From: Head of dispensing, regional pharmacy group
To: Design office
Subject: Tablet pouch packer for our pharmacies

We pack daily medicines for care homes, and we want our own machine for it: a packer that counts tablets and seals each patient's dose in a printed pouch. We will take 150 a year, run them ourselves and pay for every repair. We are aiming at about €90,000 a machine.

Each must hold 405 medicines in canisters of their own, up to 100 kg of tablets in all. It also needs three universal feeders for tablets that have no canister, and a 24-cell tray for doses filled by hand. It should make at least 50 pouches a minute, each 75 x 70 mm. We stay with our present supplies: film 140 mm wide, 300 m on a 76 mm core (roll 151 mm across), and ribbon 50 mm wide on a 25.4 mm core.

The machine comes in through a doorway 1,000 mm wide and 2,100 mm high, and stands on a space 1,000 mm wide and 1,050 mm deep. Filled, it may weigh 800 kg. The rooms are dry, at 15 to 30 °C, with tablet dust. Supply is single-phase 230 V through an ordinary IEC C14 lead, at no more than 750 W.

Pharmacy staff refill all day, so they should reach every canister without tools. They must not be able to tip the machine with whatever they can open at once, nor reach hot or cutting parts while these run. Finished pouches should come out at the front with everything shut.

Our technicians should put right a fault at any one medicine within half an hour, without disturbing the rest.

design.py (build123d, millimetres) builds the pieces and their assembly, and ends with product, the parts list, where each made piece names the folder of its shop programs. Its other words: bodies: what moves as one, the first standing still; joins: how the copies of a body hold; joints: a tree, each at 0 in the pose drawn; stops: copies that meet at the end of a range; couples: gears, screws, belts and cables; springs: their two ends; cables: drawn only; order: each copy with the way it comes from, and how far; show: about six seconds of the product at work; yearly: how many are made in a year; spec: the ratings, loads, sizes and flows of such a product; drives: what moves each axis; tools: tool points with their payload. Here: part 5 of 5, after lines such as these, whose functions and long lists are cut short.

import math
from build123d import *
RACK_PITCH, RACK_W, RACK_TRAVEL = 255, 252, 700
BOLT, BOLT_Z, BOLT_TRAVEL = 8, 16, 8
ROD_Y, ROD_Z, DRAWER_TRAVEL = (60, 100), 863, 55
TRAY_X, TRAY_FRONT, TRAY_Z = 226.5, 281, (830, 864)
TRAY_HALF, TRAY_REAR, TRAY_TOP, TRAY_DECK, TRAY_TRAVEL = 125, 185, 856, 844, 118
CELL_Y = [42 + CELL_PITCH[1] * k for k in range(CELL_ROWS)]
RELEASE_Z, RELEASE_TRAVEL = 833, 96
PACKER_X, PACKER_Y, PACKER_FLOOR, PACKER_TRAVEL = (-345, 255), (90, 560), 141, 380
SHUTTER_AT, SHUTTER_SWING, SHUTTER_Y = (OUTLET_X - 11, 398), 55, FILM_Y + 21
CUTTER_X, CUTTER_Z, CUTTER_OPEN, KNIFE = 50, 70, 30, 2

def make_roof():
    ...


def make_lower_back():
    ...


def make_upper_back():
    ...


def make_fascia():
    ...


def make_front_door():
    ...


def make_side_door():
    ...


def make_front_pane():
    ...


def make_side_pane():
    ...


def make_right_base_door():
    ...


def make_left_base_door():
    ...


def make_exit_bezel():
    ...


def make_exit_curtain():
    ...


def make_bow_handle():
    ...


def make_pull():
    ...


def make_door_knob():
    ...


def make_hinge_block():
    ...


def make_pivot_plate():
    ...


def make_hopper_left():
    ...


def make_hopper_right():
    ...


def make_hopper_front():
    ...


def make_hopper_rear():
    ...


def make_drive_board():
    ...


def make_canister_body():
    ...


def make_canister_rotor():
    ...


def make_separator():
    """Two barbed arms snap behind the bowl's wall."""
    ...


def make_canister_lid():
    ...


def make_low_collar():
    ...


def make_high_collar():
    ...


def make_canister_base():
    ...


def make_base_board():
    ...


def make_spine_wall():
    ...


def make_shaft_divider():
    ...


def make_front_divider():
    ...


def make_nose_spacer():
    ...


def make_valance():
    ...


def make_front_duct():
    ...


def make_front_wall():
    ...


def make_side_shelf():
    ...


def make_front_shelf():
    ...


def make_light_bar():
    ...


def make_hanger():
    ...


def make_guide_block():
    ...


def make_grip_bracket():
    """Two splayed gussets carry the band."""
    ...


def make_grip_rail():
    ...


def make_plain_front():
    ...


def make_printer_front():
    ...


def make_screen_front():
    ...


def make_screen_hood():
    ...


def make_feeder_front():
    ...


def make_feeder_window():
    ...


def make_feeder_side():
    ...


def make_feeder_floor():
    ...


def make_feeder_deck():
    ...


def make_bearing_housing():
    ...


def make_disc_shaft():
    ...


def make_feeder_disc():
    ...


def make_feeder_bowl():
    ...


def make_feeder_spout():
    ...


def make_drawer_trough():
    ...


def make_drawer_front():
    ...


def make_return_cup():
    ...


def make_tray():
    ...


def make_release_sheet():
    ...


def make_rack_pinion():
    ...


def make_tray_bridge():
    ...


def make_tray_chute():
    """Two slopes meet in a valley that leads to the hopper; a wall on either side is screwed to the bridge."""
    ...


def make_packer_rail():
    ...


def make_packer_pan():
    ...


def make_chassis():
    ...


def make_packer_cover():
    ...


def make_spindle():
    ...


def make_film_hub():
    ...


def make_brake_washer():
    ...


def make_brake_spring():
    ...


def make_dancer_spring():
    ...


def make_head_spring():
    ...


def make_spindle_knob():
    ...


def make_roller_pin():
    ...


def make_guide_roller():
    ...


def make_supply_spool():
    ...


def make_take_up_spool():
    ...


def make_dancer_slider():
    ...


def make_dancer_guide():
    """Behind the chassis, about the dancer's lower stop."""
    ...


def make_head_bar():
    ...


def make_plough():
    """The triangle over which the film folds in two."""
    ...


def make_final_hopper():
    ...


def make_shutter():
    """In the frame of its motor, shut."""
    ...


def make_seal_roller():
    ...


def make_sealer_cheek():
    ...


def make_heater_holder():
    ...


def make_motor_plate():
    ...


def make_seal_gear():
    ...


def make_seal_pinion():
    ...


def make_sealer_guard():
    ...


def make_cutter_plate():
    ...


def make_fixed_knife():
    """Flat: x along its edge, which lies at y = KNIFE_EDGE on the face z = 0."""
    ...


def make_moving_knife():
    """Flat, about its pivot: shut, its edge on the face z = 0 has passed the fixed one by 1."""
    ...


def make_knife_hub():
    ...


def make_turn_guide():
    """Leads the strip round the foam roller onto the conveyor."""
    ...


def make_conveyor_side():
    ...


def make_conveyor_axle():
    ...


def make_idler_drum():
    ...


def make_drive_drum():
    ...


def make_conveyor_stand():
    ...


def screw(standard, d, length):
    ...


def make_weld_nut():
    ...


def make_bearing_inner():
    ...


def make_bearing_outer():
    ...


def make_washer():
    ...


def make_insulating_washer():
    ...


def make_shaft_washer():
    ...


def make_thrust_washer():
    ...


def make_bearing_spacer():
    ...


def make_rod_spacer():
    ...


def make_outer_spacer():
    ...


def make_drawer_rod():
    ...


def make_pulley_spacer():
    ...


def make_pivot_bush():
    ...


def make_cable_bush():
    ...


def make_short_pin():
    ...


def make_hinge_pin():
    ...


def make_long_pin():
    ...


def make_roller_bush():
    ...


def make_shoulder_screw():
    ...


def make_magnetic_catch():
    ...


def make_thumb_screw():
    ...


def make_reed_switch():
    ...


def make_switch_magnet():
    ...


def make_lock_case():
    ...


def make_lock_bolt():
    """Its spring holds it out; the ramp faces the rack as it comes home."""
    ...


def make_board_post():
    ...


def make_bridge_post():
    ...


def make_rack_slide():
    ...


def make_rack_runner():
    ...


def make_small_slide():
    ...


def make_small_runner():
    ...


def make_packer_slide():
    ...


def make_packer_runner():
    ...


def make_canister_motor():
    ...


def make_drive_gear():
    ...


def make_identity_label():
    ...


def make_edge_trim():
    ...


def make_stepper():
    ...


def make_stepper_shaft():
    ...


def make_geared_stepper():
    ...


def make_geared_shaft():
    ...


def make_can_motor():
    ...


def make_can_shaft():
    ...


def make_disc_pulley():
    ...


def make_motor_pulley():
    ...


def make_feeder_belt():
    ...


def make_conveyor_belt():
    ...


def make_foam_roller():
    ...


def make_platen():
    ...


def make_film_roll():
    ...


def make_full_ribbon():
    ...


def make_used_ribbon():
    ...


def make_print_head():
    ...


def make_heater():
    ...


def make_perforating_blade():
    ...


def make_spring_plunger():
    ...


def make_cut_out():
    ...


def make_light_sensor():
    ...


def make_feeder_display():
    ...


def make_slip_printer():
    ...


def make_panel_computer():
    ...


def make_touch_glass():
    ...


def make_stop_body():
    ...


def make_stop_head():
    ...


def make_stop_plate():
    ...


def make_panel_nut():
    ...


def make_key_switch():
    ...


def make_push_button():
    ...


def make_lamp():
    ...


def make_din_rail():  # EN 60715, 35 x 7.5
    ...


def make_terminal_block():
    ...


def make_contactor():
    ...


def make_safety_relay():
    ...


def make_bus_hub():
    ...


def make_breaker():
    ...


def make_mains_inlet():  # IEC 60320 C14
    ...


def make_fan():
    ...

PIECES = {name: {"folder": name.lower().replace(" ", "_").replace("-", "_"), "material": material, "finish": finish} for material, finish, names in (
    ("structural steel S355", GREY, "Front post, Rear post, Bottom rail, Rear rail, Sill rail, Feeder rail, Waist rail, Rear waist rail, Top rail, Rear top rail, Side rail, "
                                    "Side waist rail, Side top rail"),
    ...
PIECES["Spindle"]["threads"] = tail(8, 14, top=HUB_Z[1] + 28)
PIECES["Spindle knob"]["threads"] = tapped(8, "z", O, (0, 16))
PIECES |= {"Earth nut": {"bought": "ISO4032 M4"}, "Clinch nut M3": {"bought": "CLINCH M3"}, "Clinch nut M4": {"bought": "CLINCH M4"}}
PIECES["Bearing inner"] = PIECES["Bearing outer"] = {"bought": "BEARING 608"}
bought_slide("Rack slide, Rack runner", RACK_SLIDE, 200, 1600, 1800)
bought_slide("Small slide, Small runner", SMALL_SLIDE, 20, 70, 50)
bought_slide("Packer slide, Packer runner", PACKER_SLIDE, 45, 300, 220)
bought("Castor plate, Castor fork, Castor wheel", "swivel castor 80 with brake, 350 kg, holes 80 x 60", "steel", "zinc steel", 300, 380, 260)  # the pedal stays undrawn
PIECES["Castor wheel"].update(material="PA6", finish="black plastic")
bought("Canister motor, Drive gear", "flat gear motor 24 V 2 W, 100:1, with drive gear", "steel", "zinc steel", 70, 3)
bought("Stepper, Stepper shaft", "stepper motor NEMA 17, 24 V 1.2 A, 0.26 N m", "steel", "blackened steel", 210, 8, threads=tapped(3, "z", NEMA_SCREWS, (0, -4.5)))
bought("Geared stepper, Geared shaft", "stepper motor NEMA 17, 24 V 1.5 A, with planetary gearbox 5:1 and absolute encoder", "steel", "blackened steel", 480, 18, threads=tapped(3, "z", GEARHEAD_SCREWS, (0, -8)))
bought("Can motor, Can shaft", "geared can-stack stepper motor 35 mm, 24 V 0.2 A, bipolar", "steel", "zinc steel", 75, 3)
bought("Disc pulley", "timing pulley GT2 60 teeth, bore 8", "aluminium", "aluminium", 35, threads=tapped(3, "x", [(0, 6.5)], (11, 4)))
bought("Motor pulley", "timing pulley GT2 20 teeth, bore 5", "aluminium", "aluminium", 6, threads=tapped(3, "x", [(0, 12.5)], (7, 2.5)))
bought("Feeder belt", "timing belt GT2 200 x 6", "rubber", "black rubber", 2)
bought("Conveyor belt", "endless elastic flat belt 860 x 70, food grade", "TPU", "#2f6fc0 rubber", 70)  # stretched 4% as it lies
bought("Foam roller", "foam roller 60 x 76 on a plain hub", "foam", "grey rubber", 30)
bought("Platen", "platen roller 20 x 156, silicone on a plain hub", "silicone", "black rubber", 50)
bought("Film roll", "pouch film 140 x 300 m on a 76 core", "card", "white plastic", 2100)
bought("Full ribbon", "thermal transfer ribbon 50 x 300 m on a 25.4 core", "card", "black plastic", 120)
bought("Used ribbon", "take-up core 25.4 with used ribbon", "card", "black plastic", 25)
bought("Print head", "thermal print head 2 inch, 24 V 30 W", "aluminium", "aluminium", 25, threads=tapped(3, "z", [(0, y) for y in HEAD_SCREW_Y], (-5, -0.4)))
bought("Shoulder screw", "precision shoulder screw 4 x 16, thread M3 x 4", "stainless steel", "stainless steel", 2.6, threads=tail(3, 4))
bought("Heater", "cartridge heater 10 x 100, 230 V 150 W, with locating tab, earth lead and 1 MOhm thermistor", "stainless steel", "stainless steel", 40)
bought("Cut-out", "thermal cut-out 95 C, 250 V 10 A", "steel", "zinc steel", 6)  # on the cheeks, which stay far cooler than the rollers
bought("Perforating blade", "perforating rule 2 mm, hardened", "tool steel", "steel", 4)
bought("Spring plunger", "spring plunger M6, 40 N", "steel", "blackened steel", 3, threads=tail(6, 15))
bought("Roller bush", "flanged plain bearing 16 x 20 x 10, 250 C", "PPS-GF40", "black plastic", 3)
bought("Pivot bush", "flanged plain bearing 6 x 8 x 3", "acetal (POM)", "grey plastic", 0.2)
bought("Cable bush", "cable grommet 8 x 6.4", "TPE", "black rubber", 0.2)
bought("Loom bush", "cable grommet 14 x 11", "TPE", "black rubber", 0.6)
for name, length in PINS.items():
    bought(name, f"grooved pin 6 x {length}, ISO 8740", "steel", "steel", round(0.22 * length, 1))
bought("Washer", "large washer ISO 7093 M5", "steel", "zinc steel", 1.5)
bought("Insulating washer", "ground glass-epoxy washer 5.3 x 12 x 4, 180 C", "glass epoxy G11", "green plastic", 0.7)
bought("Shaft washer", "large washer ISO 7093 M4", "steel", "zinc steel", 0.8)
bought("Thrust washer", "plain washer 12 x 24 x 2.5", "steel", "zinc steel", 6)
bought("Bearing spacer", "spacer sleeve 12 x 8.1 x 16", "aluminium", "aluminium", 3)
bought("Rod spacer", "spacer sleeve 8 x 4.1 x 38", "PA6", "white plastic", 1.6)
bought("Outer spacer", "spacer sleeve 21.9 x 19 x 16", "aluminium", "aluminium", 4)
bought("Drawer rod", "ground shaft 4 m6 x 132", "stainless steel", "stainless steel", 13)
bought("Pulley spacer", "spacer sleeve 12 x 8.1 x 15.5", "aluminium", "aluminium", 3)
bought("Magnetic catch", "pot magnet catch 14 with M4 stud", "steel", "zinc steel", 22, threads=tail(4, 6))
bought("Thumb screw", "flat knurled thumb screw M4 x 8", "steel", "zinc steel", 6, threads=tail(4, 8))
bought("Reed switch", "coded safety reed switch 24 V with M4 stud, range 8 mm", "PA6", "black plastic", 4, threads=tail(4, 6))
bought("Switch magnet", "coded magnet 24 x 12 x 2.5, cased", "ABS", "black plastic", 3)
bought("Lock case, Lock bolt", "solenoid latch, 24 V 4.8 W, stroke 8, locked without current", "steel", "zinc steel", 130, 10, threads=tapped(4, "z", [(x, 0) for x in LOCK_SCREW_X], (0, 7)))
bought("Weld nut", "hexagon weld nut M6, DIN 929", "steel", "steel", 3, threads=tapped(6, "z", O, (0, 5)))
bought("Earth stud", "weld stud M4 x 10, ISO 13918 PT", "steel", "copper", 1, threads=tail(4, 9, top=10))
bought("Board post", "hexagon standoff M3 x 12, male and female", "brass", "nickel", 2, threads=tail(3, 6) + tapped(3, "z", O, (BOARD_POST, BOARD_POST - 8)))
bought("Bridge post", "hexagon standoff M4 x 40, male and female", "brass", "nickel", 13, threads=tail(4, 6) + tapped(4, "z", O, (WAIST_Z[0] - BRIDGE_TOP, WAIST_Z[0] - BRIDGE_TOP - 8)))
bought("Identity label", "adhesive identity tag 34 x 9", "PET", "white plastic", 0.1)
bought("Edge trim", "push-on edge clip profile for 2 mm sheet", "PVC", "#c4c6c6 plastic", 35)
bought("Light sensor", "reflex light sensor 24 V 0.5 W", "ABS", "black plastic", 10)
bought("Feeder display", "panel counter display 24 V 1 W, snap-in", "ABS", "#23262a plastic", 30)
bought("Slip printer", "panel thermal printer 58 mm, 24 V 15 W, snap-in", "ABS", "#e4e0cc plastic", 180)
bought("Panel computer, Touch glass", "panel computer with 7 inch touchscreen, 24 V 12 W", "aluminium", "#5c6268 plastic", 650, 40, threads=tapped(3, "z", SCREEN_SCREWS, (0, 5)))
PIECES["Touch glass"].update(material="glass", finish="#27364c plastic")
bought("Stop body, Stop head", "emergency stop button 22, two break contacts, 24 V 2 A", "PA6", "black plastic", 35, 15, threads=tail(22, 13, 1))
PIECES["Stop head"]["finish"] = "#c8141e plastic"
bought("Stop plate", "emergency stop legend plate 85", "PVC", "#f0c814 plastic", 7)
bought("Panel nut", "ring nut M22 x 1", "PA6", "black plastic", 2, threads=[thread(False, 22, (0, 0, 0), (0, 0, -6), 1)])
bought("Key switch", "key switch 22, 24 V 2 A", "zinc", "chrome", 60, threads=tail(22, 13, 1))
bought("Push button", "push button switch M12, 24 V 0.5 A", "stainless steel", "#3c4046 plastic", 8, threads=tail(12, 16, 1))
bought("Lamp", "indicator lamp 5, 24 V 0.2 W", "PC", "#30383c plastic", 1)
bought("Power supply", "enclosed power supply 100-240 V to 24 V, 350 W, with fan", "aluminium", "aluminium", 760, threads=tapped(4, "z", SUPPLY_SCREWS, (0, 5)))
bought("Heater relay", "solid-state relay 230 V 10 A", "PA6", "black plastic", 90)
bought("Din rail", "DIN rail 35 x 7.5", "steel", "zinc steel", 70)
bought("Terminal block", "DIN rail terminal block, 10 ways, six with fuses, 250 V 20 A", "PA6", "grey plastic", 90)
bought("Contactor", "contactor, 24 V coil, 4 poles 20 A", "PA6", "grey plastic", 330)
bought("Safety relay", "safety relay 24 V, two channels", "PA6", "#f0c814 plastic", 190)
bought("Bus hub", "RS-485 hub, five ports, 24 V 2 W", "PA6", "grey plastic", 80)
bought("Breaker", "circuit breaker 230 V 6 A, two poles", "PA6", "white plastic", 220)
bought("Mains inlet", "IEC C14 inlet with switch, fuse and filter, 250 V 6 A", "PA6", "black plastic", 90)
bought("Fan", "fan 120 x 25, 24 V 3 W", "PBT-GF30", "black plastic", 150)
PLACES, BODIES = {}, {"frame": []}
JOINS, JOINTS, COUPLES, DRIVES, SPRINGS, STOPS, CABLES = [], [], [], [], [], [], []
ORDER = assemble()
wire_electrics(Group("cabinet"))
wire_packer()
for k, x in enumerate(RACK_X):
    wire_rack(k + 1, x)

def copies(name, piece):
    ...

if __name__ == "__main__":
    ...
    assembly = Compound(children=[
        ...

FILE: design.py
        *copies("Din rail", make_din_rail()),  # Din rail
        *copies("Terminal block", make_terminal_block()),  # Terminal block
        *copies("Contactor", make_contactor()),  # Contactor
        *copies("Safety relay", make_safety_relay()),  # Safety relay
        *copies("Bus hub", make_bus_hub()),  # Bus hub
        *copies("Breaker", make_breaker()),  # Breaker
        *copies("Board post", make_board_post()),  # Board post
        *copies("Drive board", make_drive_board()),  # Drive board
        *copies("Screw M3x6", screw("ISO7380", 3, 6)),  # Screw M3x6
        *copies("Hopper left", make_hopper_left()),  # Hopper left
        *copies("Hopper front", make_hopper_front()),  # Hopper front
        *copies("Hopper rear", make_hopper_rear()),  # Hopper rear
        *copies("Hopper right", make_hopper_right()),  # Hopper right
        *copies("Tray", make_tray()),  # Tray
        *copies("Release sheet", make_release_sheet()),  # Release sheet
        *copies("Can motor", make_can_motor()),  # Can motor
        *copies("Can shaft", make_can_shaft()),  # Can shaft
        *copies("Tapping screw 2.9x9.5", screw("TAPPING", 2.9, 9.5)),  # Tapping screw 2.9x9.5
        *copies("Rack pinion", make_rack_pinion()),  # Rack pinion
        *copies("Small slide", make_small_slide()),  # Small slide
        *copies("Small runner", make_small_runner()),  # Small runner
        *copies("Screw M4x10", screw("ISO7380", 4, 10)),  # Screw M4x10
        *copies("Tray bridge", make_tray_bridge()),  # Tray bridge
        *copies("Bridge post", make_bridge_post()),  # Bridge post
        *copies("Stepper", make_stepper()),  # Stepper
        *copies("Stepper shaft", make_stepper_shaft()),  # Stepper shaft
        *copies("Tray chute", make_tray_chute()),  # Tray chute
        *copies("Tapping screw 3.5x9.5", screw("TAPPING", 3.5, 9.5)),  # Tapping screw 3.5x9.5
        *copies("Fascia", make_fascia()),  # Fascia
        *copies("Stop plate", make_stop_plate()),  # Stop plate
        *copies("Stop body", make_stop_body()),  # Stop body
        *copies("Stop head", make_stop_head()),  # Stop head
        *copies("Panel nut", make_panel_nut()),  # Panel nut
        *copies("Guide block", make_guide_block()),  # Guide block
        *copies("Screw M4x16", screw("ISO7380", 4, 16)),  # Screw M4x16
        *copies("Reed switch", make_reed_switch()),  # Reed switch
        *copies("Feeder floor", make_feeder_floor()),  # Feeder floor
        *copies("Feeder side", make_feeder_side()),  # Feeder side
        *copies("Feeder front", make_feeder_front()),  # Feeder front
        *copies("Feeder window", make_feeder_window()),  # Feeder window
        *copies("Feeder display", make_feeder_display()),  # Feeder display
        *copies("Pull", make_pull()),  # Pull
        *copies("Screw M3x5", screw("ISO7380", 3, 5)),  # Screw M3x5
        *copies("Return cup", make_return_cup()),  # Return cup
        *copies("Bearing housing", make_bearing_housing()),  # Bearing housing
        *copies("Bearing outer", make_bearing_outer()),  # Bearing outer
        *copies("Bearing inner", make_bearing_inner()),  # Bearing inner
        *copies("Outer spacer", make_outer_spacer()),  # Outer spacer
        *copies("Bearing spacer", make_bearing_spacer()),  # Bearing spacer
        *copies("Feeder deck", make_feeder_deck()),  # Feeder deck
        *copies("Screw M3x8", screw("ISO7380", 3, 8)),  # Screw M3x8
        *copies("Motor pulley", make_motor_pulley()),  # Motor pulley
        *copies("Set screw M3x5", screw("ISO4026", 3, 5)),  # Set screw M3x5
        *copies("Disc shaft", make_disc_shaft()),  # Disc shaft
        *copies("Pulley spacer", make_pulley_spacer()),  # Pulley spacer
        *copies("Disc pulley", make_disc_pulley()),  # Disc pulley
        *copies("Set screw M3x6", screw("ISO4026", 3, 6)),  # Set screw M3x6
        *copies("Shaft washer", make_shaft_washer()),  # Shaft washer
        *copies("Feeder belt", make_feeder_belt()),  # Feeder belt
        *copies("Feeder disc", make_feeder_disc()),  # Feeder disc
        *copies("Screw M3x16", screw("ISO7380", 3, 16)),  # Screw M3x16
        *copies("Feeder bowl", make_feeder_bowl()),  # Feeder bowl
        *copies("Feeder spout", make_feeder_spout()),  # Feeder spout
        *copies("Tapping screw 2.9x6.5", screw("TAPPING", 2.9, 6.5)),  # Tapping screw 2.9x6.5
        *copies("Light sensor", make_light_sensor()),  # Light sensor
        *copies("Drawer trough", make_drawer_trough()),  # Drawer trough
        *copies("Drawer front", make_drawer_front()),  # Drawer front
        *copies("Rod spacer", make_rod_spacer()),  # Rod spacer
        *copies("Drawer rod", make_drawer_rod()),  # Drawer rod
        *copies("Packer rail", make_packer_rail()),  # Packer rail
        *copies("Packer slide", make_packer_slide()),  # Packer slide
        *copies("Packer runner", make_packer_runner()),  # Packer runner
        *copies("Screw M5x8", screw("ISO7380", 5, 8)),  # Screw M5x8
        *copies("Packer pan", make_packer_pan()),  # Packer pan
        *copies("Chassis", make_chassis()),  # Chassis
        *copies("Sealer cheek", make_sealer_cheek()),  # Sealer cheek
        *copies("Roller bush", make_roller_bush()),  # Roller bush
        *copies("Spring plunger", make_spring_plunger()),  # Spring plunger
        *copies("Insulating washer", make_insulating_washer()),  # Insulating washer
        *copies("Cut-out", make_cut_out()),  # Cut-out
        *copies("Seal roller", make_seal_roller()),  # Seal roller
        *copies("Perforating blade", make_perforating_blade()),  # Perforating blade
        *copies("Seal gear", make_seal_gear()),  # Seal gear
        *copies("Heater holder", make_heater_holder()),  # Heater holder
        *copies("Heater", make_heater()),  # Heater
        *copies("Motor plate", make_motor_plate()),  # Motor plate
        *copies("Geared stepper", make_geared_stepper()),  # Geared stepper
        *copies("Geared shaft", make_geared_shaft()),  # Geared shaft
        *copies("Seal pinion", make_seal_pinion()),  # Seal pinion
        *copies("Screw M5x16", screw("ISO7380", 5, 16)),  # Screw M5x16
        *copies("Sealer guard", make_sealer_guard()),  # Sealer guard
        *copies("Cutter plate", make_cutter_plate()),  # Cutter plate
        *copies("Fixed knife", make_fixed_knife()),  # Fixed knife
        *copies("Moving knife", make_moving_knife()),  # Moving knife
        *copies("Knife hub", make_knife_hub()),  # Knife hub
        *copies("Screw M3x12", screw("ISO7380", 3, 12)),  # Screw M3x12
        *copies("Set screw M3x8", screw("ISO4026", 3, 8)),  # Set screw M3x8
        *copies("Turn guide", make_turn_guide()),  # Turn guide
        *copies("Plough", make_plough()),  # Plough
        *copies("Final hopper", make_final_hopper()),  # Final hopper
        *copies("Shutter", make_shutter()),  # Shutter
        *copies("Head bar", make_head_bar()),  # Head bar
        *copies("Head spring", make_head_spring()),  # Head spring
        *copies("Print head", make_print_head()),  # Print head
        *copies("Shoulder screw", make_shoulder_screw()),  # Shoulder screw
        *copies("Roller pin", make_roller_pin()),  # Roller pin
        *copies("Screw M5x20", screw("ISO7380", 5, 20)),  # Screw M5x20
        *copies("Platen", make_platen()),  # Platen
        *copies("Washer", make_washer()),  # Washer
        *copies("Screw M5x10", screw("ISO7380", 5, 10)),  # Screw M5x10
        *copies("Supply spool", make_supply_spool()),  # Supply spool
        *copies("Full ribbon", make_full_ribbon()),  # Full ribbon
        *copies("Take-up spool", make_take_up_spool()),  # Take-up spool
        *copies("Set screw M3x10", screw("ISO4026", 3, 10)),  # Set screw M3x10
        *copies("Used ribbon", make_used_ribbon()),  # Used ribbon
        *copies("Spindle", make_spindle()),  # Spindle
        *copies("Screw M6x20", screw("ISO7380", 6, 20)),  # Screw M6x20
        *copies("Brake washer", make_brake_washer()),  # Brake washer
        *copies("Film hub", make_film_hub()),  # Film hub
        *copies("Thrust washer", make_thrust_washer()),  # Thrust washer
        *copies("Brake spring", make_brake_spring()),  # Brake spring
        *copies("Spindle knob", make_spindle_knob()),  # Spindle knob
        *copies("Guide roller", make_guide_roller()),  # Guide roller
        *copies("Dancer slider", make_dancer_slider()),  # Dancer slider
        *copies("Screw M5x35", screw("ISO7380", 5, 35)),  # Screw M5x35
        *copies("Dancer spring", make_dancer_spring()),  # Dancer spring
        *copies("Dancer guide", make_dancer_guide()),  # Dancer guide
        *copies("Screw M4x20", screw("ISO7380", 4, 20)),  # Screw M4x20
        *copies("Conveyor side", make_conveyor_side()),  # Conveyor side
        *copies("Drive drum", make_drive_drum()),  # Drive drum
        *copies("Conveyor axle", make_conveyor_axle()),  # Conveyor axle
        *copies("Idler drum", make_idler_drum()),  # Idler drum
        *copies("Conveyor belt", make_conveyor_belt()),  # Conveyor belt
        *copies("Foam roller", make_foam_roller()),  # Foam roller
        *copies("Conveyor stand", make_conveyor_stand()),  # Conveyor stand
        *copies("Packer cover", make_packer_cover()),  # Packer cover
        *copies("Film roll", make_film_roll()),  # Film roll
        *copies("Magnetic catch", make_magnetic_catch()),  # Magnetic catch
        *copies("Left base door", make_left_base_door()),  # Left base door
        *copies("Pivot bush", make_pivot_bush()),  # Pivot bush
        *copies("Door knob", make_door_knob()),  # Door knob
        *copies("Switch magnet", make_switch_magnet()),  # Switch magnet
        *copies("Exit bezel", make_exit_bezel()),  # Exit bezel
        *copies("Exit curtain", make_exit_curtain()),  # Exit curtain
        *copies("Short pin", make_short_pin()),  # Short pin
        *copies("Right base door", make_right_base_door()),  # Right base door
        *copies("Spine wall", make_spine_wall()),  # Spine wall
        *copies("Cable bush", make_cable_bush()),  # Cable bush
        *copies("Rack slide", make_rack_slide()),  # Rack slide
        *copies("Rack runner", make_rack_runner()),  # Rack runner
        *copies("Nose spacer", make_nose_spacer()),  # Nose spacer
        *copies("Front divider", make_front_divider()),  # Front divider
        *copies("Shaft divider", make_shaft_divider()),  # Shaft divider
        *copies("Hanger", make_hanger()),  # Hanger
        *copies("Weld nut", make_weld_nut()),  # Weld nut
        *copies("Valance", make_valance()),  # Valance
        *copies("Side shelf", make_side_shelf()),  # Side shelf
        *copies("Canister base", make_canister_base()),  # Canister base
        *copies("Base board", make_base_board()),  # Base board
        *copies("Canister motor", make_canister_motor()),  # Canister motor
        *copies("Drive gear", make_drive_gear()),  # Drive gear
        *copies("Tapping screw 2.9x32", screw("TAPPING", 2.9, 32)),  # Tapping screw 2.9x32
        *copies("Canister body", make_canister_body()),  # Canister body
        *copies("Canister rotor", make_canister_rotor()),  # Canister rotor
        *copies("Separator", make_separator()),  # Separator
        *copies("High collar", make_high_collar()),  # High collar
        *copies("Canister lid", make_canister_lid()),  # Canister lid
        *copies("Low collar", make_low_collar()),  # Low collar
        *copies("Front duct", make_front_duct()),  # Front duct
        *copies("Front wall", make_front_wall()),  # Front wall
        *copies("Grip bracket", make_grip_bracket()),  # Grip bracket
        *copies("Edge trim", make_edge_trim()),  # Edge trim
        *copies("Front shelf", make_front_shelf()),  # Front shelf
        *copies("Identity label", make_identity_label()),  # Identity label
        *copies("Light bar", make_light_bar()),  # Light bar
        *copies("Grip rail", make_grip_rail()),  # Grip rail
        *copies("Push button", make_push_button()),  # Push button
        *copies("Lamp", make_lamp()),  # Lamp
        *copies("Printer front", make_printer_front()),  # Printer front
        *copies("Key switch", make_key_switch()),  # Key switch
        *copies("Slip printer", make_slip_printer()),  # Slip printer
        *copies("Screw M6x12", screw("ISO7380", 6, 12)),  # Screw M6x12
        *copies("Lock case", make_lock_case()),  # Lock case
        *copies("Lock bolt", make_lock_bolt()),  # Lock bolt
        *copies("Plain front", make_plain_front()),  # Plain front
        *copies("Screen front", make_screen_front()),  # Screen front
        *copies("Screen hood", make_screen_hood()),  # Screen hood
        *copies("Panel computer", make_panel_computer()),  # Panel computer
        *copies("Touch glass", make_touch_glass()),  # Touch glass
        *copies("Roof", make_roof()),  # Roof
        *copies("Lower back", make_lower_back()),  # Lower back
        *copies("Fan", make_fan()),  # Fan
        *copies("Tapping screw 4.2x9.5", screw("TAPPING", 4.2, 9.5)),  # Tapping screw 4.2x9.5
        *copies("Mains inlet", make_mains_inlet()),  # Mains inlet
        *copies("Upper back", make_upper_back()),  # Upper back
        *copies("Thumb screw", make_thumb_screw()),  # Thumb screw
        *copies("Side door", make_side_door()),  # Side door
        *copies("Side pane", make_side_pane()),  # Side pane
        *copies("Bow handle", make_bow_handle()),  # Bow handle
        *copies("Long pin", make_long_pin()),  # Long pin
        *copies("Pivot plate", make_pivot_plate()),  # Pivot plate
        *copies("Hinge pin", make_hinge_pin()),  # Hinge pin
        *copies("Front door", make_front_door()),  # Front door
        *copies("Front pane", make_front_pane()),  # Front pane
        *copies("Hinge block", make_hinge_block()),  # Hinge block
    ])

ROTORS = [d["joint"] for d in DRIVES if d["joint"].startswith("rotor")]
DOORS = [f"{side} {kind} door" for side in ("left", "right") for kind in ("front", "base")]

product = {
    "name": "Robot tablet pouch packer",
    "yearly": 150,
    "pieces": PIECES,
    "bodies": BODIES,
    "joins": JOINS,
    "joints": JOINTS,
    "stops": STOPS,
    "couples": COUPLES,
    "springs": SPRINGS,
    "drives": DRIVES,
    "tools": [{"on": "Tray-1", "at": [TRAY_X, CELL_Y[1], TRAY_TOP], "payload_kg": 0.2}],
    "cables": CABLES,
    "order": ORDER,
    "show": [
        {"move": {**dict.fromkeys(DOORS, 105), "tray": TRAY_TRAVEL, "drawer 2": DRAWER_TRAVEL, "lock 1": BOLT_TRAVEL}, "seconds": 1},
        {"move": {"rack 1": RACK_TRAVEL, "packer": PACKER_TRAVEL}, "seconds": 1},
        {"move": {"rack 1": 0, "packer": 0, "tray": 0, "drawer 2": 0}, "seconds": 1},
        {"move": {**dict.fromkeys(ROTORS, 90), "lock 1": 0, "disc 1": 180, "disc 2": 180, "disc 3": 180, "left release": RELEASE_TRAVEL / 4, "right release": RELEASE_TRAVEL / 4}, "seconds": 1.3},
        {"move": {"shutter": SHUTTER_SWING}, "seconds": 0.5},
        {"move": {"shutter": 0, "seal roller": 180, "conveyor": 360, "film": 57, "platen": 430, "ribbon take-up": 240}, "seconds": 1, "steady": True},
        {"move": {"cutter": CUTTER_OPEN}, "seconds": 0.3},
        {"move": {"cutter": 0, **dict.fromkeys(DOORS, 0)}, "seconds": 1},
    ],
    "spec": {"grams": 600000, "volts": 230, "watts": 750, "hot": {"Heater-1": 150, "Heater-2": 150}},
}
